We supply power cords to data centres. Their racks need a detachable three-core mains cord that takes power from an IEC 60320 C19 outlet on a distribution unit and feeds the C20 inlet of a server or UPS.

1. Volume is 200,000 cords a year. Aim for a works cost under 6 US dollars.
2. It must reach 2 m between mating faces and weigh no more than 0.6 kg.
3. Rating: 16 A continuous at 250 V AC. The sites' wiring rule allows 5 A/mm² in the cable's copper. Pins reach 70 °C.
4. Inlet: opening 29 x 21 mm, 19.5 mm deep. Pins are 2 mm thick and up to 6 mm wide, and rise 14 mm from the floor (earth 17 mm). Line and neutral are 13 mm apart, with earth 8 mm off their line. Live parts of the cord must sit at least 4 mm behind its face.
5. Outlet: nose 28 x 20 mm, 20 mm long, in a recess 34 x 26 mm outside. It has the same pole centres and takes pins 2 mm thick, 5 mm wide for line and neutral and 6 mm for earth. Its contacts grip 9 mm behind its face. Earth must make at least 2.5 mm first.
6. Outlets stand close together. Each end must stay within 36 x 28 mm across and 80 mm long.
7. Staff swap cords by hand without tools. The equipment end should pull out with 15 to 60 N.
8. Either end must hold a 100 N pull on the cord. If a core ever gives way, earth must go last.
9. Use is in dry indoor racks, with no sealing at the faces. Plastic that positions live contacts or pins must be flame class V-0.
10. Each cord ships bundled, within 350 x 200 x 80 mm, and opens without a tool.
11. The maker is a general electrical accessories firm with machining, sheet metal, die casting, plastics and rubber moulding, presses, cold heading, plating and harness assembly. It has the usual suppliers of wire, fasteners, springs and packaging.

## Design

**What the brief fixes**

1. **Copper.** 16 A at 5 A/mm² needs 3.2 mm². A 2.5 mm² cable would run at 6.4 A/mm². I take 12 AWG, 3.3 mm², at 16 / 3.3 = 4.85 A/mm². It comes as bought SJT cable, 11 mm across, with three cores.

2. **Length.** I cut 2.35 m, which leaves slack for bends beyond the 2 m reach. The cable weighs about 187 g/m and the two ends about 80 g. A 3 m cord would reach 0.64 kg and fail.

3. **Forces.** At the 60 N limit each of three contacts is dragged with 20 N. The cord's 100 N must go into the mouldings and not into the crimps.

**Hard where the pins sit, soft where the hand pulls**

4. **Two kinds of plastic.** The cheapest end is one PVC shot round the terminals. But a contact dragged by 20 N bears on about 3 mm² of its pocket's step, which is 7 MPa, and soft PVC at 70 °C would creep. So the contacts and blades sit in PBT-GF30 V0. Flexible PVC forms the grips and fuses to the PVC jacket.

5. **Two PVC shots per end.** The grips are up to 30.5 x 23.5 mm, too thick for one good shot. An inner mould fills the middle and fixes the cores, and the body goes over it as a skin.

6. **No latch.** A latch would add parts and a release, and it would need room beside outlets that stand close together. Friction can give the 15 N, so friction alone holds each end.

**A spring soft enough for a 2 mm pin**

7. **The contact.** Two leaves of 0.76 mm phosphor bronze face each other, with dimples 1.03 mm apart. A 2 mm pin bends each leaf by (2 − 1.03) / 2 = 0.48 mm. A plain leaf, 4.4 mm wide and clamped 6.8 mm from its dimple, has a stiffness of 3EI/L³ = 170 N/mm. It would press with 80 N, and six would need 6 x 80 x 0.3 = 144 N to withdraw. So each leaf hangs from the free side wall of a U channel, beside a round notch, and the wall gives with it. I estimate 27 N/mm, or 13 N a leaf, still to be tested.

8. **Where it grips.** The dimples lie 9 mm behind the face. A 14 mm pin with a 1.8 mm bevel passes them by 3.2 mm at full thickness. The leaves' flared tips start 5.2 mm behind the face.

9. **Closing the pockets.** The contacts are crimped on free cores, so nothing needs threading. A holder and cap then close round the cores from below and above, and their pegs press into the housing's back. They back the contacts and squeeze the insulation from 3.9 to 3.6 mm, which keeps melt out.

**Blades that make in the right order**

10. **Length.** The line and neutral tips lie 5.5 mm behind the shroud's rim, and earth's lies 2.5 mm behind it, so earth leads by 3 mm. Line and neutral reach 19.5 − 5.5 = 14 mm into the outlet, past its contacts at 9 mm.

11. **Form.** Folding a crimp barrel from 2 mm strip makes it too thick to close well. Turning a 5 mm blade from 5.8 mm bar cuts away more than half the brass. Cold forming gives a flat shank, a round collar and a tubular barrel in one piece with little scrap, which serves the price.

12. **Seat.** Each collar presses into the shroud's floor from behind, 0.05 mm tight, against a 1.5 mm web that takes the pull. The inner mould backs it against the push.

13. **Polarity.** Line and neutral are mirrored between the two faces, so line reaches line.

**Keeping the pull off the crimps**

14. **Jacket bond.** The jacket runs 23 mm into each end. If only the 6.9 mm ahead of the first tail slot carried the load, the bond would see 100 / (π x 11 x 6.9) = 0.42 MPa.

15. **Earth last.** The earth core is bowed by 1.6 mm between crimp and jacket, so line and neutral come taut first. At the connector, though, neutral splays wider and leads earth by only about 0.1 mm, so the earth core needs more slack there before release.

16. **Tail.** Three rows of 1.3 mm slots, with bridges a quarter turn apart, let the tail bend both ways.

17. **Grip.** A waist and a ridge give the fingers something to pull on. The connector's ridge stands 1 mm proud of the waist at each narrow side and 1.5 mm at each wide face.

**Making 200,000 a year**

- Contacts: progressive die, then tin plating. This asks for one thickness and bend radii of twice that.
- Blades: cold formed from C260 brass, bevelled and nickel plated. The barrel must be annealed before it is crimped.
- Housing, holder, cap and shroud: injection moulded with straight pull and 0.6° draft on the long walls. Only the shroud needs slides, for its four windows.
- Inner moulds and bodies: insert moulded in flexible PVC of about 90 Shore A. The parting runs along the narrow sides, and the tail's slots open along the pull.
- Bought: the cable, and a plastic-coated wire tie.

**Assembly**

1. Cut the cable; strip jacket and cores.
2. Crimp three contacts at one end and three blades at the other.
3. Close holder and cap round the connector's cores, then push the housing over the contacts and onto the pegs.
4. Press the blades into the shroud.
5. Shoot both inner moulds and trim their gates.
6. Shoot both bodies and trim.
7. Test polarity, earth path and high voltage; gauge both faces.
8. Hank the cord and twist the tie round its middle.

**Check against the brief**

- Cost: not costed. Cable, parts, labour and tooling must be summed against the 6 US dollars before release. Cold-formed blades, stamped contacts, straight-pull moulds and the lack of a latch serve it.
- Reach: met, about 2.4 m between faces for the 2 m asked.
- Mass: met, about 0.52 kg of the 0.6 kg allowed.
- Copper loading: met in the cable at 4.85 A/mm². Inside each crimp the strands are squeezed to 2.84 mm², or 5.6 A/mm², over 5.5 mm, where the barrel shares the current.
- 16 A continuous with pins at 70 °C: to be tested. The PVC is rated 105 °C. I don't claim 20 A, although the cable carries that mark.
- Inlet fit: met. The nose is 28 x 20 mm at its root, with 1 mm of play overall, and the narrowest slot is 6.4 x 2.7 mm for pins of 6 x 2 mm.
- Live parts behind the face: met, 5.2 mm, or 5.1 mm with the contact's float taken up; the least allowed is 4 mm.
- Outlet fit: met. The mouth is 29 x 21 mm at its floor, over a 28 x 20 mm nose, and the shroud 32.4 x 24.4 mm outside, in a 34 x 26 mm recess.
- Earth first: met, 3 mm against 2.5 mm.
- Size of the ends: met, 32.4 x 24.4 mm at most and 68 mm long, within 36 x 28 x 80 mm.
- Withdrawal: to be tested. 6 leaves x 13 N x 0.3 = 23 N, and 47 N at a friction of 0.6. Forming scatter could bring the stiffest contacts to 16.5 N a leaf, which at 0.6 is 59 N, so there is almost no margin at the top. If the test shows more than 60 N, the dimples must be set further apart.
- 100 N pull and earth last: to be tested, with the longer earth core.
- V-0: met by the PBT parts. The PVC behind the blades is flame retardant, but its class must be confirmed.
- Packing: met, about 290 x 155 x 52 mm within 350 x 200 x 80 mm. The tie untwists by hand.

**Weak spots still open**

- The housing is hollow when the connector body is shot over it. I limit packing to 10 MPa, and the first shots must show that the soft compound fills at that. The stress in the hot housing's walls at this pressure has yet to be worked out.
- The pegs' crush ribs strain the filled PBT by an estimated 1.1 to 1.3%, against 1.5% allowed. They therefore bear only on the sockets' ends, where the walls are thicker. Trial pressings must confirm that none crack.

design.py (build123d, millimetres) builds the pieces and their assembly, and ends with product, the parts list, where each made piece names the folder of its shop programs. Its other words: bodies: what moves as one, the first standing still; joins: how the copies of a body hold; flexible: thin and springy; cables: drawn only; order: each copy with the way it comes from, and how far; stands: false if it is held, hung or bolted down; mounted: what a wall, door or bench holds; set: formed after fitting; in_place: wound, tied or threaded where it sits; yearly: how many are made in a year; spec: the ratings, loads, sizes and flows of such a product; tools: tool points with their payload.

FILE: design.py
"""C19 to C20 power cord, 16 A 250 V, hanked and tied as it is packed."""

from functools import cache
from math import cos, radians, sin, tan

from build123d import *


# Each end has its own frame: the mating face on z = 0, z toward the cord, earth at -y.
DRAFT = 0.6
SIDE_DRAFT = 2  # the grips' narrow sides, from their parting

# IEC 60320 faces: C19 connector, and sheet I (C20) plug
POLE_PITCH, EARTH_OFFSET = 13, 8
NOSE_W, NOSE_H, NOSE_R, NOSE_L, NOSE_EDGE = 28, 20, 4, 20, 0.5
MOUTH_W, MOUTH_H, MOUTH_R, MOUTH_DEPTH = 29, 21, 1.2, 19.5
BLADE_T, BLADE_W, EARTH_W = 2, 5, 6  # the earth pin is 6 x 2; line and neutral are 5 x 2, for an outlet's narrower slots
BLADE_TIP, EARTH_TIP = 5.5, 2.5  # behind the shroud's rim: earth makes first
SLOT_W, EARTH_SLOT_W, SLOT_H, SLOT_LEAD = 6.4, 7, 2.7, 0.3  # at their narrowest

# Cord: SJT, three cores of 12 AWG
CORD_D = 11
CORE_D, WIRE_D, STRIPPED_L = 3.9, 2.4, 8
CRIMP_D, CRIMP_L, BRUSH_L = 1.9, 5.5, 1  # a crimp squeezes the 3.3 mm2 of copper by 14%
LAY_R, LAY_ANGLE = 2.4, {"Line": 30, "Neutral": 150, "Earth": 270}  # the cores in the jacket
FAN_START, JACKET_END, SPLAY_R = 32, 45, 3  # the cores fan out between these
EARTH_BOW = 1.6  # slack, so that a pull comes on line and neutral before earth

# Grips, and the tail that both have; a row is z, width, height, corner radius
GRIP_W, SHOULDER_R = 30.5, 0.8
PLUG_GRIP = [*((z, GRIP_W, 22.5, 3.5) for z in (NOSE_L, 21.5, 23, 26)), (29, 30, 22, 3.5),
             (32, 28, 20.5, 3.3), (35, 24.5, 18, 3), (38, 22.5, 17, 2.6), (40.5, 23.5, 18.5, 2.4),
             (42.5, 25, 21, 2.4), (44, 25, 21.5, 2.4), (45.5, 23.5, 20, 2.6)]
CONNECTOR_GRIP = [*((z, GRIP_W, 23.5, 3.5) for z in (NOSE_L + SHOULDER_R, 24, 27, 28.5, 30)), (32.5, 30, 23, 3.5),
                  (35, 27.5, 21.5, 3.3), (38, 24, 20, 3), (40.5, 25, 22, 2.6),
                  (42.5, 26, 23, 2.6), (44, 26, 23, 2.6), (45.5, 24.5, 21.5, 2.8)]
GRIP_BACK = (48, 15, 14.5, 6)
PANEL_Z, PANEL_L, PANEL_W, RELIEF_DEPTH = 24.5, 5, 19, 0.25
RIB_Z, RIB_PITCH, RIB_COUNT, RIB_GAP, RIB_L, RIB_TAPER = 28.5, 1.1, 9, 0.5, 16, 0.7
TAIL_ROOT, TAIL_END, TAIL_ROOT_D, TAIL_TIP_D, TAIL_EDGE = 46, 68, 17, 15, 1
TAIL_SLOT_Z, TAIL_SLOT_PITCH, TAIL_SLOT_W, TAIL_SLOT_R, TAIL_BRIDGE = 52.5, 4.7, 1.3, 0.5, 4

# Inner moulds, with cross grooves that core them out and key the bodies
PLUG_INNER = [(33, 23, 15, 3), (38, 18, 13, 3), (44, 18, 15, 3)]
CONNECTOR_INNER = [(31, 24.6, 15, 3), (35, 24.6, 15, 3), (38, 20, 15, 3), (44, 20, 17, 3)]
INNER_NECK = [(z, 13.6, 13.6, 6) for z in (48, 50)]
GROOVE_Z, GROOVE_W, GROOVE_SIDE, GROOVE_MIDDLE = (28, 32, 36, 40), 2, 5.8, 3.4

# Spring contact, of spring-hard phosphor bronze: a blade bends each leaf by 0.5 against 13 N, so the three hold 23 N at a friction of 0.3
STRIP_T, BEND_R, CHANNEL_GAP = 0.76, 1.52, 3.7
LEAF_W, LEAF_L, LEAF_LEAN, FLARE_L, FLARE = 4.4, 9, 7.4, 1.5, 20
LEAF_ROOT, CHANNEL_START, CHANNEL_END, CONTACT_END = 15.7, 17.5, 21, 27.8
SPINE_X, CHANNEL_X = -3.9, 3.5  # the channel's floor and its open edge, from the blade's middle
NOTCH_R, JOG_START, JOG_END = 1.4, 0.7, 6.5  # each leaf starts from a round notch, and jogs to the blade's middle
DIMPLE_AT, DIMPLE_D, DIMPLE_H = 6.8, 1, 0.4  # the spot that bears on the blade; places on a leaf count from its root
NECK_H, EAR_H, BARREL_W = 2.1, 3.8, 4  # neck and open ears above the conductor's middle, and the closed barrel
WIRE_X, EAR_Z = SPINE_X + WIRE_D / 2, CONTACT_END - CRIMP_L

# Contact housing, and the holder and cap that shut it
FRAME = 1.4  # the housing shows as a frame round each slot
SKIN, HOUSING_END, HOLDER_T, STOP_T = 1.5, 28, 3, 1
HOUSING_W, HOUSING_H, HOUSING_R = 25, 17.6, 2.5
BAND_Z, BAND_T = 22, 0.9  # behind the nose the walls are thicker, against the melt
POCKET_X, POCKET_H, POCKET_Z, POCKET_R, POCKET_LEAD = 3.7, 5.7, 4.5, (2.2, 0.6), 0.4
PLAY, SEAT_D, SEAM = 0.3, 3.6, 0.04  # the seats squeeze the cores' insulation and so seal on it
SOCKETS, CAP_SOCKET, SOCKET_R = [(8.5, -3.8, 4.2, 5.4), (-8.5, -3.8, 4.2, 5.4)], (-0.5, 5, 2, 4.4), 0.6  # x, y, width, height
PEG_L, PEG_EDGE, CRUSH_R, CRUSH = 3, 0.4, 0.5, 0.2  # the pegs' ribs are this much wider than the sockets
KEY_W, KEY_H, KEY_L = 2.6, 7.5, 13

# Shroud and blades
SHROUD_W, SHROUD_H, SHROUD_R, SHROUD_L, RIM_EDGE = 32.4, 24.4, 2.6, 21, 0.7
FLOOR_END, CUP, CUP_END, CUP_WALL = 23, (23, 17, 3), 26.5, 1.2
WINDOW_PITCH, WINDOW_W, WINDOW_L = 9, 6, 2
RIVETS, RIVET_D, RIVET_HEAD = [(8, -4), (-8, -4), (0, 4)], 3, 4.4
BEVEL_L, BEVEL = 1.8, 20
TIP_CUT = BEVEL_L * tan(radians(BEVEL))
COLLAR_OVER, COLLAR_PRESS, BLADE_PLAY = 0.8, 0.05, 0.15  # a knurled collar is pressed into the shroud's floor from behind
BARREL_D, BARREL_BORE, BARREL_MOUTH, SIGHT_D, CRIMP_AF = 4.2, 2.7, 3.4, 1, 3.55
BARREL_Z, BARREL_L, PUNCH_POINT = 24.5, BRUSH_L + CRIMP_L, 120

# Edge gates on the +x side: the point on the parting line, and the gate's reach before and behind it in z
GATE_W, STUB_H = 2.4, 0.5  # a trimmed gate leaves a stub up to this high
GATES = {
    "housing": (Vector(HOUSING_W / 2 + BAND_T, HOUSING_H / 4, HOUSING_END), -1.5, 0),
    "holder": (Vector(HOUSING_W / 2, 0, HOUSING_END), 0, 1.5),
    "cap": (Vector(HOUSING_W / 2, (EARTH_OFFSET + GATE_W) / 2, HOUSING_END), 0, 1.5),
    "shroud": (Vector(SHROUD_W / 2, 0, SHROUD_L), -1.2, 0),
    "connector inner": (Vector(CONNECTOR_INNER[0][1] / 2, 0, sum(GROOVE_Z[1:3]) / 2), -0.9, 0.3),  # far enough ahead of the waist for 1 mm of skin over its stub
    "plug inner": (Vector(PLUG_INNER[0][1] / 2, 0, sum(GROOVE_Z[:2]) / 2), -0.9, 0.9),
    "connector body": (Vector(GRIP_W / 2, 0, HOUSING_END + HOLDER_T / 2), -1, 1),  # behind the housing, into the thick of the grip
    "plug body": (Vector(GRIP_W / 2, 0, PANEL_Z), -1, 1),
}

# Twist tie
TIE_W, TIE_T, TWIST_L, TWIST_WAY = 3, 0.6, 6, Vector(-0.6, 0.8, 0.05)
TIE = Plane(Pos(X=-5.5) * Rot(Z=-10) * Plane.YZ.location)

# Where the ends lie, and the cord's middle line from the connector to the plug
CONNECTOR = Location((-72, -60, 34.5), (-105, 35, 153))
PLUG = Location((55, -65, 35), (-110, -51, 147))
HANK = [
    (-21, 2, 20), (-3.5, 2, 23), (20, 0, 23.5), (49.5, -0.5, 21.5), (76.5, -3, 22.5), (98, -2, 24.5), (119, 12.5, 24),
    (137, 47, 20.5), (131, 61, 22.5), (110.5, 68.5, 20.5), (78, 48, 21.5), (48, 26, 26), (20.5, 14, 31), (-2, 10, 35),
    (-24, 13.5, 40), (-49, 23, 44), (-72, 25, 46), (-89.5, 18, 42.5), (-98, 6.5, 31.5), (-92.5, -1.5, 19), (-72, -2.5, 9.5),
    (-40.5, 5.5, 5.5), (-8.5, 0, 7.5), (26.5, -6.5, 8.5), (52.5, -7, 7.5), (80, -3.5, 9), (93.5, 6, 13.5), (95, 26, 17),
    (82.5, 39.5, 12.5), (51, 36, 12), (20, 19, 20.5), (-4, 17, 23), (-29.5, 31.5, 27.5), (-56, 48.5, 30.5), (-83, 58, 33),
    (-108, 56, 31), (-124.5, 43, 22), (-123, 23, 12.5), (-106.5, 3.5, 6), (-81.5, 7, 7), (-41, 15.5, 11.5), (-5.5, 9.5, 13.5),
    (23.5, 8, 14.5), (50.5, 12, 18), (73, 10, 22), (94, 8.5, 26.5), (115, 38.5, 16.5), (110, 61.5, 10), (88.5, 67, 7),
    (54.5, 49.5, 16.5), (25.5, 31.5, 25.5), (-2, 21.5, 33.5), (-26.5, 26.5, 38.5), (-52.5, 39.5, 41), (-78, 43.5, 42.5), (-101.5, 35.5, 39.5),
    (-113, 19, 30), (-110, 2, 19), (-96, -10.5, 11), (-67, -19.5, 6), (-38, -21, 6), (-9.5, -20, 6.5), (19.5, -18.5, 6),
    (48.5, -21, 5.5), (71, -20, 5.5), (90, -11, 5.5), (102, 6.5, 5.5), (98, 20.5, 5.5), (78.5, 30, 6), (33.5, 20.5, 6.5),
    (-2.5, 20.5, 12), (-33.5, 31.5, 13.5), (-66, 53, 9.5), (-99, 62.5, 7.5), (-124, 52.5, 6), (-134.5, 32.5, 6), (-130.5, 3.5, 5.5),
    (-113.5, -17.5, 6.5), (-91.5, -26, 11.5), (-73, -20.5, 18), (-48, -7, 9), (-27.5, -6.5, 9), (-11.5, -13.5, 16),
]

# The poles; line and neutral change sides from one face to the other
POLES = {"Line": (POLE_PITCH / 2, EARTH_OFFSET / 2), "Neutral": (-POLE_PITCH / 2, EARTH_OFFSET / 2), "Earth": (0, -EARTH_OFFSET / 2)}
WIDTH = {"Line": BLADE_W, "Neutral": BLADE_W, "Earth": EARTH_W}
TIP = {"Line": BLADE_TIP, "Neutral": BLADE_TIP, "Earth": EARTH_TIP}
SLOT = {"Line": SLOT_W, "Neutral": SLOT_W, "Earth": EARTH_SLOT_W}
CONTACT_AT = {pole: Pos(x, y) for pole, (x, y) in POLES.items()}
BLADE_AT = {pole: Pos(-x, y) for pole, (x, y) in POLES.items()}


def level(z):
    return Plane.XY.offset(z)


# ---------------------------------------------------------------- cord and tie

@cache
def cord_line():
    start, end = (Plane(place).offset(TAIL_END) for place in (CONNECTOR, PLUG))
    return Edge.make_spline([start.origin, *map(Vector, HANK), end.origin], [start.z_dir, -end.z_dir], scale=False)


def crimp_at(pole, plug):
    return BLADE_AT[pole] if plug else CONTACT_AT[pole] * Pos(X=WIRE_X)


def fan(pole, plug):
    """A core's middle line from behind its crimp to the jacket."""
    start = crimp_at(pole, plug).position + (0, 0, FAN_START)
    end = Vector(SPLAY_R, 0, JACKET_END).rotate(Axis.Z, 180 - LAY_ANGLE[pole] if plug else LAY_ANGLE[pole])
    middle = (start + end) / 2 + (EARTH_BOW if pole == "Earth" else 0, 0, 0)
    return Edge.make_spline([start, middle, end], [Vector(0, 0, 1)] * 2, parameters=[start.Z, middle.Z, end.Z], scale=False)


@cache
def cord_end(plug):
    """The jacket's end and the three insulated cores that leave it."""
    start = BARREL_Z + BARREL_L if plug else HOUSING_END + HOLDER_T
    with BuildPart() as end:
        with BuildSketch(level(JACKET_END)):
            Circle(CORD_D / 2)
        extrude(amount=TAIL_END - JACKET_END)
        for pole in POLES:
            with BuildSketch(level(FAN_START)) as core:
                with Locations(crimp_at(pole, plug)):
                    Circle(CORE_D / 2)
            sweep(path=fan(pole, plug))
            extrude(core.sketch, start - FAN_START)
    return end.part


def make_cord_end(plug):
    """The length of the cord that is moulded in; the hank between the two is one of the product's cables."""
    with BuildPart() as end:
        add(cord_end(plug))
        if not plug:
            with BuildSketch(level(HOUSING_END + STOP_T)):  # squeezed in the holder
                with Locations([crimp_at(pole, plug) for pole in POLES]):
                    Circle(SEAT_D / 2)
            extrude(amount=HOLDER_T - STOP_T)
        add(stripped_ends(plug), mode=Mode.SUBTRACT)
    return end.part


def make_stripped_end():
    with BuildPart() as strands:
        with BuildSketch():
            Circle(WIRE_D / 2)
        extrude(amount=STRIPPED_L)
        with BuildSketch(level(BRUSH_L)):
            Circle(WIRE_D)
            Circle(CRIMP_D / 2, mode=Mode.SUBTRACT)
        extrude(amount=CRIMP_L, mode=Mode.SUBTRACT)
    return strands.part


def stripped_ends(plug):
    return [crimp_at(pole, plug) * Pos(Z=BARREL_Z if plug else EAR_Z - BRUSH_L) * make_stripped_end() for pole in POLES]


@cache
def lay(steps=150):
    """Frames along the cord; they twist evenly, so that each core meets its own pole at both ends."""
    side, frames = Plane(CONNECTOR).x_dir, []
    for k in range(steps + 1):
        way = cord_line() % (k / steps)
        side = (side - way * side.dot(way)).normalized()
        frames.append(Plane(cord_line() @ (k / steps), side, way).location)
    twist = side.get_signed_angle(-Plane(PLUG).x_dir, way)
    return [frame * Rot(Z=twist * k / steps) for k, frame in enumerate(frames)]


def run(frames):
    return [["cord", frame.position, Plane(frame).z_dir] for frame in frames]


def conductor(pole):
    """One conductor's run inside the cord, from the contact's crimp to the blade's."""
    back, core = Rot(Y=180), Rot(Z=LAY_ANGLE[pole]) * Pos(X=LAY_R)
    ends = [[crimp_at(pole, plug) * Pos(Z=z), *(fan(pole, plug).location_at(k / 4) for k in range(5))]
            for plug, z in ((False, CONTACT_END), (True, BARREL_Z + BARREL_L))]
    return run([*(CONNECTOR * frame for frame in ends[0]),
                *(frame * core for frame in lay()),
                *(PLUG * frame * back for frame in reversed(ends[1]))])


def make_twist_tie():
    """Drawn tight round the nine passes of the hank, its ends twisted together at the back."""
    passes = [TIE.to_local_coords(Vector(p)) for side in (-1, 1) for p in cord_line().intersect(TIE.offset(side * 0.9 * TIE_W))]
    last = TIE.from_local_coords(max(((p.X, p.Y) for p in passes), key=sum))
    with BuildPart() as tie:
        with BuildSketch(TIE):
            with Locations([(p.X, p.Y) for p in passes]):
                Circle(CORD_D / 2)
            bundle = make_hull()
            offset(amount=TIE_T)
            add(bundle, mode=Mode.SUBTRACT)
        extrude(amount=TIE_W / 2, both=True)
        root = Plane(last + (TIE.x_dir + TIE.y_dir).normalized() * (CORD_D / 2 + TIE_T), z_dir=TWIST_WAY)
        add(Solid.extrude_linear_with_rotation(Face.make_rect(3 * TIE_T, 2 * TIE_T, root), root.origin, root.z_dir * TWIST_L, 360))
    return tie.part


# ---------------------------------------------------------------- forms that both ends share

def section(z, w, h, r):
    """A rounded rectangle whose narrow sides lean away from the parting."""
    x = w / 2 - h / 2 * tan(radians(SIDE_DRAFT))
    with BuildSketch(level(z), mode=Mode.PRIVATE) as outline:
        Polygon((w / 2, 0), (x, h / 2), (-x, h / 2), (-w / 2, 0), (-x, -h / 2), (x, -h / 2), align=None)
        fillet([v for v in outline.vertices() if abs(v.Y) > 1], r)
    return outline.sketch


def gate(name, length=STUB_H):
    """A gate; at its default length, the room that its stub takes in the next mould, where the body closes over it."""
    edge, z0, z1 = GATES[name]
    return Pos(edge + (length, 0, z0)) * Box(length + 0.1, GATE_W, z1 - z0, align=(Align.MAX, Align.CENTER, Align.MIN), mode=Mode.PRIVATE)


@cache
def inner_form(plug):
    w, h, r = CUP
    lean = 2 * (CUP_END - FLOOR_END) * tan(radians(DRAFT))
    rows = [(FLOOR_END, w - lean, h - lean, r), (CUP_END, *CUP), *PLUG_INNER] if plug else CONNECTOR_INNER
    with BuildPart() as form:
        loft([section(*row) for row in rows + INNER_NECK], ruled=True)
        for z in GROOVE_Z if plug else GROOVE_Z[1:]:
            with BuildSketch(Plane.XZ):  # on each side of the earth core
                with Locations((-GROOVE_SIDE - NOSE_W / 2, z), (GROOVE_SIDE + NOSE_W / 2, z)):
                    Rectangle(NOSE_W, GROOVE_W)
            extrude(amount=NOSE_H / 2, taper=-DRAFT, mode=Mode.SUBTRACT)
            if z < GROOVE_Z[-1]:
                with BuildSketch(Plane.ZX):  # between line and neutral
                    with Locations((z, 0 if plug else WIRE_X / 2)):
                        Rectangle(GROOVE_W, GROOVE_MIDDLE)
                extrude(amount=NOSE_H / 2, taper=-DRAFT, mode=Mode.SUBTRACT)
    return form.part


def tail():
    """Bend relief: three rows of slots down to the jacket, their bridges a quarter turn apart."""
    with BuildPart() as relief:
        with Locations(level(TAIL_ROOT)):
            Cone(TAIL_ROOT_D / 2, TAIL_TIP_D / 2, TAIL_END - TAIL_ROOT, align=(Align.CENTER, Align.CENTER, Align.MIN))
        fillet(relief.edges().sort_by(Axis.Z)[-1], TAIL_EDGE)
        for row in range(3):
            middle = row == 1
            with BuildPart(mode=Mode.PRIVATE) as slots:
                with BuildSketch(Plane.ZX.offset(0 if middle else TAIL_BRIDGE / 2)):
                    with Locations((TAIL_SLOT_Z + row * TAIL_SLOT_PITCH, 0)):
                        if middle:
                            with GridLocations(0, TAIL_ROOT_D + TAIL_BRIDGE, 1, 2):
                                RectangleRounded(TAIL_SLOT_W, TAIL_ROOT_D, TAIL_SLOT_R)
                        else:
                            Rectangle(TAIL_SLOT_W, 2 * TAIL_ROOT_D)
                extrude(amount=TAIL_ROOT_D / 2, taper=-DRAFT)
                if not middle:
                    fillet(slots.edges().filter_by(Axis.X).group_by(Axis.Y)[0], TAIL_SLOT_R)
                mirror(about=Plane.XZ)
            add(slots.part, mode=Mode.SUBTRACT)
    return relief.part


@cache
def grip(plug):
    """Waisted grip with a rating panel and cross ribs on each wide face, and its tail."""
    rows = PLUG_GRIP if plug else CONNECTOR_GRIP
    with BuildPart(mode=Mode.PRIVATE) as form:
        loft([section(*row) for row in rows])
        if not plug:  # round shoulder behind the nose
            z, w, h, r = rows[0]
            arc = [(SHOULDER_R * sin(radians(a)), SHOULDER_R * (1 - cos(radians(a)))) for a in (90, 45, 0)]
            loft([section(z - ahead, w - 2 * inset, h - 2 * inset, r - inset) for ahead, inset in arc])
        loft([section(*rows[-1]), section(*GRIP_BACK)])
    with BuildPart(mode=Mode.PRIVATE) as relief:
        with BuildSketch(Plane.ZX):
            with Locations((PANEL_Z, 0)):
                Rectangle(PANEL_L, PANEL_W)
            for k in range(RIB_COUNT):
                with Locations((RIB_Z + k * RIB_PITCH, 0)):
                    Rectangle(RIB_GAP, RIB_L - k * RIB_TAPER)
        extrude(amount=NOSE_H)
        add(Pos(Y=-RELIEF_DEPTH) * form.part, mode=Mode.SUBTRACT)
        mirror(about=Plane.XZ)
    return form.part - relief.part + tail()


# ---------------------------------------------------------------- C19 connector

def channel(top):
    """The contact's U section, up to x = top."""
    with BuildSketch(mode=Mode.PRIVATE) as u:
        with Locations((SPINE_X + NOSE_W / 2, 0)):
            RectangleRounded(NOSE_W + 2 * STRIP_T, CHANNEL_GAP + 2 * STRIP_T, BEND_R + STRIP_T)
            RectangleRounded(NOSE_W, CHANNEL_GAP, BEND_R, mode=Mode.SUBTRACT)
        split(bisect_by=Plane.YZ.offset(top), keep=Keep.BOTTOM)
    return u.sketch


def leaf_edge(side):
    """Points (x, z) on a leaf's edge, from the channel to the end of the jog; side is -1 toward the channel's floor."""
    root, middle = CHANNEL_X - LEAF_W / 2 * (1 - side), side * LEAF_W / 2
    return [(root, CHANNEL_START), (root, LEAF_ROOT - JOG_START), (middle, LEAF_ROOT - JOG_END)]


def leaf():
    wall = Vector((CHANNEL_GAP + STRIP_T) / 2, CHANNEL_START)
    root = Vector(wall.X, LEAF_ROOT)
    throat = root + Vector(0, -LEAF_L).rotate(Axis.Z, -LEAF_LEAN)
    tip = throat + Vector(0, -FLARE_L).rotate(Axis.Z, FLARE)
    inside = Plane(Pos(0, *tuple(root)[:2]) * Rot(X=90 - LEAF_LEAN) * Pos(0, -DIMPLE_AT, STRIP_T / 2))
    with BuildPart(mode=Mode.PRIVATE) as spring:
        with BuildSketch(Plane.YZ):
            with BuildLine():
                FilletPolyline(wall, root, throat, tip, radius=BEND_R + STRIP_T / 2)
            trace(line_width=STRIP_T)
        extrude(amount=CHANNEL_X, both=True)
        with BuildSketch(Plane.XZ) as outline:
            notch = [(SPINE_X + BEND_R, CONTACT_END), (SPINE_X + BEND_R, CHANNEL_START)]
            Polygon(*notch, *leaf_edge(-1), (-LEAF_W / 2, 0), (LEAF_W / 2, 0), *leaf_edge(1)[:0:-1], (CHANNEL_X, CONTACT_END), align=None)
            fillet(outline.vertices().sort_by_distance(leaf_edge(-1)[0])[0], NOTCH_R)
        extrude(amount=-POCKET_H, mode=Mode.INTERSECT)
        for depth, mode in ((0, Mode.ADD), (STRIP_T, Mode.SUBTRACT)):  # dimple
            add(Solid.make_cone(DIMPLE_D / 2 + DIMPLE_H, DIMPLE_D / 2, DIMPLE_H, inside.offset(-depth)), mode=mode)
    return spring.part


def make_contact(crimped=True):
    """Two leaves that pinch the blade, on a channel whose ears close round the conductor."""
    with BuildPart() as contact:
        add(leaf())
        mirror(about=Plane.XZ)
        with BuildSketch(level(CHANNEL_START)):
            add(channel(CHANNEL_X))
        extrude(amount=CHANNEL_END - CHANNEL_START)
        with BuildSketch(level(CHANNEL_END)):  # neck
            add(channel(WIRE_X + NECK_H))
        extrude(amount=EAR_Z - CHANNEL_END)
        with BuildSketch(level(EAR_Z)):  # crimp barrel
            add(channel(SPINE_X + BEND_R if crimped else WIRE_X + EAR_H))
            if crimped:
                with Locations((WIRE_X, 0)):
                    Ellipse(CRIMP_D / 2 + STRIP_T, BARREL_W / 2)
                    Circle(CRIMP_D / 2, mode=Mode.SUBTRACT)
        extrude(amount=CRIMP_L)
    return contact.part

def frames():
    return [place * Solid.extrude(Face.make_rect(SLOT[pole] + 2 * FRAME, SLOT_H + 2 * FRAME), (0, 0, POCKET_Z)) for pole, place in CONTACT_AT.items()]


def housing_form():
    """The housing as the later moulds see it: their end blocks hold it by three blades that fill its slots."""
    with BuildPart() as form:
        with BuildSketch(level(HOUSING_END)):
            RectangleRounded(HOUSING_W, HOUSING_H, HOUSING_R)
        extrude(amount=SKIN - HOUSING_END, taper=DRAFT)
        with BuildSketch(level(HOUSING_END)):  # band
            RectangleRounded(HOUSING_W + 2 * BAND_T, HOUSING_H + 2 * BAND_T, HOUSING_R + BAND_T)
        extrude(amount=BAND_Z - HOUSING_END, taper=DRAFT)
        add(frames())
        with BuildSketch(level(POCKET_Z)):  # slots
            for pole, place in CONTACT_AT.items():
                with Locations(place):
                    Rectangle(SLOT[pole], SLOT_H)
        extrude(amount=-POCKET_Z, taper=-DRAFT, mode=Mode.SUBTRACT)
        chamfer([edge for frame in form.faces().group_by(Axis.Z)[0] for edge in frame.inner_wires().edges()], SLOT_LEAD)
        with BuildSketch(level(SKIN + KEY_L)):  # key for the body's PVC
            with Locations((0, HOUSING_H / 2)):
                RectangleRounded(KEY_W, 2 * KEY_H, KEY_W / 3)
        extrude(amount=-KEY_L, taper=-DRAFT, mode=Mode.SUBTRACT)
    return form.part


def pocket(z, start, end):
    """A contact's room from z on, between x = start and end; it is round on the side of the channel's floor."""
    with BuildPart(mode=Mode.PRIVATE) as room:
        with BuildSketch(level(z)) as outline:
            with Locations((start, 0)):
                Rectangle(end - start, POCKET_H, align=(Align.MIN, Align.CENTER))
            for side, r in zip((0, -1), POCKET_R):
                fillet(outline.vertices().group_by(Axis.X)[side], r)
        extrude(amount=HOUSING_END - z, taper=-DRAFT)
    return room.part


def make_contact_housing():
    seat, step = HOUSING_END - PEG_L, CHANNEL_START - PLAY / 2
    with BuildPart() as housing:
        add(housing_form())
        with Locations(*CONTACT_AT.values()):  # the step between the leaves' room and the channel's holds the contact back
            add(pocket(POCKET_Z, -POCKET_X, POCKET_X) + pocket(step, SPINE_X - STRIP_T - PLAY / 2, 0), mode=Mode.SUBTRACT)
        chamfer(housing.faces().sort_by(Axis.Z)[-1].inner_wires().edges(), POCKET_LEAD)
        for x, y, w, h in (*SOCKETS, CAP_SOCKET):  # seats for the pegs, which run on as cores
            with BuildSketch(Pos(x, y, seat)) as socket:
                RectangleRounded(w, h, SOCKET_R)
            extrude(amount=PEG_L, mode=Mode.SUBTRACT)
            extrude(socket.sketch, (POCKET_Z if y < 0 else step) - seat, taper=DRAFT, mode=Mode.SUBTRACT)
    return housing.part


def holder_form():
    with BuildPart() as form:
        with BuildSketch(level(HOUSING_END)):
            RectangleRounded(HOUSING_W, HOUSING_H, HOUSING_R)
        extrude(amount=HOLDER_T, taper=DRAFT)
    return form.part


def peg(x, y, w, h):
    with BuildPart(mode=Mode.PRIVATE) as post:
        with BuildSketch():
            RectangleRounded(w - PLAY, h - PLAY, SOCKET_R)
        extrude(amount=-PEG_L)
        chamfer(post.edges().group_by(Axis.Z)[0], PEG_EDGE)
        v = (h + CRUSH) / 2 - CRUSH_R
        with Locations((0, v), (0, -v)):  # crush ribs, on the ends only: the thin side walls between sockets and pockets bear none
            Cylinder(CRUSH_R, PEG_L - 2 * CRUSH_R, align=(Align.CENTER, Align.CENTER, Align.MAX))
            with Locations((0, 0, 2 * CRUSH_R - PEG_L)):
                Cone(CRUSH_R / 3, CRUSH_R, CRUSH_R, align=(Align.CENTER, Align.CENTER, Align.MAX))
    return Pos(x, y, HOUSING_END) * post.part


def make_holder(cap=False):
    """Holder and cap close round the cores once these are crimped; they shut the pockets against the melt, and back the contacts."""
    with BuildPart() as holder:
        add(holder_form())
        with Locations(level(HOUSING_END + HOLDER_T)), Locations([crimp_at(pole, False) for pole in POLES]):
            CounterBoreHole((WIRE_D + PLAY) / 2, SEAT_D / 2, HOLDER_T - STOP_T)
        with BuildSketch(level(HOUSING_END)):  # the cap's share: above line and neutral, and a tongue down to earth
            with Locations((0, EARTH_OFFSET / 2)):
                Rectangle(NOSE_W, NOSE_H, align=(Align.CENTER, Align.MIN))
            with Locations((WIRE_X, 0)):
                Rectangle(POLE_PITCH / 2 - 2 * SEAM * cap, EARTH_OFFSET)
        extrude(amount=HOLDER_T, mode=Mode.INTERSECT if cap else Mode.SUBTRACT)
        add([peg(*socket) for socket in ([CAP_SOCKET] if cap else SOCKETS)])
    return holder.part


def make_holder_cap():
    return make_holder(cap=True)


def make_connector_inner_mould():
    with BuildPart() as inner:
        add(inner_form(False))
        add(cord_end(False), mode=Mode.SUBTRACT)
    return inner.part


def connector_insert():
    """All that the connector body is moulded over."""
    stubs = [gate(name) for name in ("housing", "holder", "cap", "connector inner")]
    return housing_form() + holder_form() + inner_form(False) + cord_end(False) + stubs


def make_connector_body():
    with BuildPart() as body:
        with BuildSketch(level(NOSE_L)):
            RectangleRounded(NOSE_W, NOSE_H, NOSE_R)
        extrude(amount=-NOSE_L, taper=DRAFT)
        fillet(body.edges().group_by(Axis.Z)[0], NOSE_EDGE)
        add(grip(False))
        add(connector_insert() + frames(), mode=Mode.SUBTRACT)
    return body.part


# ---------------------------------------------------------------- C20 plug

def make_blade(width=BLADE_W, tip=BLADE_TIP, crimped=True):
    end, bore = BARREL_Z + BARREL_L, BARREL_BORE / 2
    with BuildPart() as blade:
        with BuildSketch(level(tip)):
            Rectangle(width, BLADE_T)
        extrude(amount=SHROUD_L - tip)
        front = blade.faces().sort_by(Axis.Z)[0]
        chamfer(front.edges().filter_by(Axis.X), TIP_CUT, BEVEL_L, reference=front)
        with BuildSketch(level(tip)):  # a cone bevels the narrow sides
            Circle(width / 2 - TIP_CUT)
        extrude(amount=SHROUD_L, taper=-BEVEL, mode=Mode.INTERSECT)
        with BuildSketch(level(SHROUD_L)):  # collar
            Circle((width + COLLAR_OVER) / 2)
        extrude(amount=FLOOR_END - SHROUD_L)
        with BuildSketch(level(FLOOR_END)):  # crimp barrel
            Circle(BARREL_D / 2)
        extrude(amount=(BARREL_Z + BRUSH_L if crimped else end) - FLOOR_END)
        with BuildSketch(Plane.XZ):  # bore, with a funnel for the strands
            point, funnel = bore / tan(radians(PUNCH_POINT / 2)), BARREL_MOUTH / 2 - bore
            Polygon((0, BARREL_Z - point), (bore, BARREL_Z), (bore, end - funnel), (bore + funnel, end), (0, end), align=None)
        revolve(mode=Mode.SUBTRACT)
        with BuildSketch(Plane.ZX):  # shows that the strands are home, and drains the plating bath
            with Locations((BARREL_Z, 0)):
                Circle(SIGHT_D / 2)
        extrude(amount=BARREL_D, both=True, mode=Mode.SUBTRACT)
        if crimped:
            with BuildSketch(level(BARREL_Z + BRUSH_L)):
                RegularPolygon(CRIMP_AF / 2, 6, major_radius=False)
                Circle(CRIMP_D / 2, mode=Mode.SUBTRACT)
            extrude(amount=CRIMP_L)
    return blade.part


def make_earth_blade():
    return make_blade(EARTH_W, EARTH_TIP)


def rivets():
    """Where the inner mould's PVC runs through the shroud's floor and locks it."""
    return [Solid.make_cone(RIVET_HEAD / 2, RIVET_D / 2, FLOOR_END - MOUTH_DEPTH, Plane((x, y, MOUTH_DEPTH))) for x, y in RIVETS]


def windows(side):
    """Two windows in a wide wall of the cup; the body's PVC fills them and fuses to the inner mould behind."""
    with BuildPart(mode=Mode.PRIVATE) as room:
        with BuildSketch(Plane.XZ):
            with Locations((-WINDOW_PITCH / 2, FLOOR_END), (WINDOW_PITCH / 2, FLOOR_END)):
                Rectangle(WINDOW_W, WINDOW_L, align=(Align.CENTER, Align.MIN))
        extrude(amount=-side * SHROUD_W)
    return room.part


def shroud_form():
    w, h, r = CUP
    with BuildPart() as shroud:
        with BuildSketch(level(SHROUD_L)):
            RectangleRounded(SHROUD_W, SHROUD_H, SHROUD_R)
        extrude(amount=-SHROUD_L, taper=DRAFT)
        fillet(shroud.edges().group_by(Axis.Z)[0], RIM_EDGE)
        with BuildSketch(level(MOUTH_DEPTH)):
            RectangleRounded(MOUTH_W, MOUTH_H, MOUTH_R)
        extrude(amount=-MOUTH_DEPTH, taper=-DRAFT, mode=Mode.SUBTRACT)
        with BuildSketch(level(SHROUD_L)):  # cup for the inner mould
            RectangleRounded(w + 2 * CUP_WALL, h + 2 * CUP_WALL, r + CUP_WALL)
        extrude(amount=CUP_END - SHROUD_L, taper=DRAFT)
        add([inner_form(True), *rivets(), windows(1), windows(-1)], mode=Mode.SUBTRACT)
    return shroud.part


def make_shroud():
    """The sleeve round the blades, which are crimped first and then pressed into its floor."""
    with BuildPart() as shroud:
        add(shroud_form())
        for pole, place in BLADE_AT.items():
            seat = (WIDTH[pole] + COLLAR_OVER - COLLAR_PRESS) / 2
            with Locations(place * Pos(Z=FLOOR_END)):  # seat for the collar
                CounterSinkHole(seat, seat + SLOT_LEAD, FLOOR_END - SHROUD_L, 90)
            with BuildSketch(place * Pos(Z=SHROUD_L)):  # slot
                Rectangle(WIDTH[pole] + BLADE_PLAY, BLADE_T + BLADE_PLAY)
            extrude(amount=MOUTH_DEPTH - SHROUD_L, mode=Mode.SUBTRACT)
    return shroud.part


def wired_blades():
    """The cord's end and the blades, their barrels filled by the conductors."""
    filled = Solid.make_cylinder(BARREL_D / 2, BARREL_Z + BRUSH_L - FLOOR_END, level(FLOOR_END))
    filled += Solid.make_cylinder(CRIMP_D / 2, BARREL_L, level(BARREL_Z))
    return cord_end(True) + [place * (make_blade(WIDTH[pole], TIP[pole]) + filled) for pole, place in BLADE_AT.items()]


def make_plug_inner_mould():
    with BuildPart() as inner:
        add([inner_form(True), *rivets()])
        add(wired_blades(), mode=Mode.SUBTRACT)
    return inner.part


def plug_insert():
    """All that the plug body is moulded over."""
    return shroud_form() + inner_form(True) + rivets() + wired_blades() + gate("plug inner")


def make_plug_body():
    with BuildPart() as body:
        add(grip(True))
        split(bisect_by=level(SHROUD_L))
        add(plug_insert(), mode=Mode.SUBTRACT)
    return body.part


if __name__ == "__main__":
    contact, blade = make_contact(), make_blade()
    assembly = Compound(children=[
        CONNECTOR * make_cord_end(False),  # Connector cord end-1
        PLUG * make_cord_end(True),  # Plug cord end-1
        *[CONNECTOR * end for end in stripped_ends(False)],  # Stripped end
        *[PLUG * end for end in stripped_ends(True)],  # Stripped end
        *[CONNECTOR * place * contact for place in CONTACT_AT.values()],  # Contact
        CONNECTOR * make_contact_housing(),  # Contact housing-1
        CONNECTOR * make_holder(),  # Holder-1
        CONNECTOR * make_holder_cap(),  # Holder cap-1
        CONNECTOR * make_connector_inner_mould(),  # Connector inner mould-1
        CONNECTOR * make_connector_body(),  # Connector body-1
        *[PLUG * BLADE_AT[pole] * blade for pole in ("Line", "Neutral")],  # Blade
        PLUG * BLADE_AT["Earth"] * make_earth_blade(),  # Earth blade-1
        PLUG * make_shroud(),  # Shroud-1
        PLUG * make_plug_inner_mould(),  # Plug inner mould-1
        PLUG * make_plug_body(),  # Plug body-1
        Location() * make_twist_tie(),  # Twist tie-1
    ])

CABLE = "mains cable SJT 12 AWG x 3, 300 V 20 A, cut to 2.35 m"
ENDS = [f"Stripped end-{k}" for k in range(1, 7)]
CONTACTS, BLADES = ["Contact-1", "Contact-2", "Contact-3"], ["Blade-1", "Blade-2", "Earth blade-1"]
HOLDERS = ["Holder-1", "Holder cap-1"]
CONNECTOR_FRONT, CONNECTOR_TOP, PLUG_FRONT = -Plane(CONNECTOR).z_dir, Plane(CONNECTOR).y_dir, -Plane(PLUG).z_dir

product = {
    "name": "C19 to C20 power cord",
    "yearly": 200000,
    # Every PVC here is a flexible, flame-retardant cord compound of about 90 Shore A, rated 105 C
    "pieces": {
        # The cord ends, the stripped ends and the runs under "cables" are all one length of cable
        "Connector cord end": {"bought": CABLE, "material": "PVC", "finish": "#26272d plastic"},
        "Plug cord end": {"bought": CABLE, "material": "PVC", "finish": "#26272d plastic"},
        "Stripped end": {"bought": CABLE, "material": "copper", "finish": "copper"},
        "Contact": {"folder": "contact", "material": "phosphor bronze", "finish": "tin", "set": True},
        "Contact housing": {"folder": "contact_housing", "material": "PBT-GF30 V0", "finish": "#3a3b41 plastic"},
        "Holder": {"folder": "holder", "material": "PBT-GF30 V0", "finish": "#3a3b41 plastic"},
        "Holder cap": {"folder": "holder_cap", "material": "PBT-GF30 V0", "finish": "#3a3b41 plastic"},
        "Connector inner mould": {"folder": "connector_inner_mould", "material": "PVC", "finish": "#303136 plastic"},
        "Connector body": {"folder": "connector_body", "material": "PVC", "finish": "#303136 plastic"},
        "Blade": {"folder": "blade", "material": "brass C260", "finish": "nickel", "set": True},
        "Earth blade": {"folder": "earth_blade", "material": "brass C260", "finish": "nickel", "set": True},
        "Shroud": {"folder": "shroud", "material": "PBT-GF30 V0", "finish": "#303136 plastic"},
        "Plug inner mould": {"folder": "plug_inner_mould", "material": "PVC", "finish": "#303136 plastic"},
        "Plug body": {"folder": "plug_body", "material": "PVC", "finish": "#303136 plastic"},
        # The tie has a soft steel wire inside
        "Twist tie": {"bought": "twist tie 3 x 175, plastic-coated wire", "material": "PVC", "finish": "#26272d plastic", "grams": 0.6, "flexible": True},
    },
    "bodies": {"cord": ["Connector body-1"]},
    "cables": [{"d": CORD_D, "finish": "#26272d plastic", "through": run(lay())},
               *({"d": WIRE_D, "finish": "copper", "through": conductor(pole)} for pole in POLES)],
    # In service it hangs between an inlet and an outlet, which hold its two ends
    "stands": False,
    "mounted": ["Connector body-1", "Shroud-1"],
    "joins": [
        *([copy, end, "crimp"] for copy, end in zip(CONTACTS + BLADES, ENDS)),
        *([copy, "Contact housing-1", "press"] for copy in HOLDERS),
        *([copy, "Shroud-1", "press"] for copy in BLADES),
        *(["Connector inner mould-1", copy, "overmould"] for copy in (*HOLDERS, "Connector cord end-1")),
        *(["Connector body-1", copy, "overmould"] for copy in ("Contact housing-1", *HOLDERS, "Connector inner mould-1", "Connector cord end-1")),
        *(["Plug inner mould-1", copy, "overmould"] for copy in ("Shroud-1", "Plug cord end-1", *BLADES)),
        *(["Plug body-1", copy, "overmould"] for copy in ("Shroud-1", "Plug inner mould-1", "Plug cord end-1")),
    ],
    # The inner moulds and the bodies come from no side, but are moulded where they sit
    "order": [
        {"put": ["Connector cord end-1", "Plug cord end-1", *ENDS]},
        {"put": CONTACTS, "from": CONNECTOR_FRONT, "travel": 10},  # each is crimped on its own free core
        {"put": BLADES, "from": PLUG_FRONT, "travel": 10},
        {"put": ["Holder-1"], "from": -CONNECTOR_TOP, "travel": 15},
        {"put": ["Holder cap-1"], "from": CONNECTOR_TOP, "travel": 15},
        {"put": ["Contact housing-1"], "from": CONNECTOR_FRONT, "travel": 30},
        {"put": ["Shroud-1"], "from": PLUG_FRONT, "travel": 30},
        {"put": ["Plug inner mould-1"], "from": -PLUG_FRONT, "travel": 30},
        {"put": ["Plug body-1"], "from": -PLUG_FRONT, "travel": 30},
        {"put": ["Connector inner mould-1"], "from": -CONNECTOR_FRONT, "travel": 30},
        {"put": ["Connector body-1"], "from": -CONNECTOR_FRONT, "travel": 50},
        {"put": ["Twist tie-1"], "in_place": "wound"},
    ],
    "spec": {
        "mates": [["Connector body-1", "C19"], ["Shroud-1", "C20"]],
        "swap": {"pull": -PLUG_FRONT, "grip": "Plug body-1", "tools": False},  # with the tie off; friction alone holds each end
        "volts": 230,
        "watts": 3680,
        "ip": 20,
        "amps": {copy: 16 for copy in CONTACTS + BLADES + ENDS},  # earth is sized alike, but carries current only in a fault
        "live": {copy: 250 for copy in CONTACTS[:2]},  # the blades are live only inside the outlet
        "loads": [{"on": "Connector cord end-1", "newtons": 100, "way": -CONNECTOR_FRONT},  # a pull on the cord
                  {"on": "Plug cord end-1", "newtons": 100, "way": -PLUG_FRONT}],
        "grams": 520,  # with the hank, which weighs about 440 g
    },
}
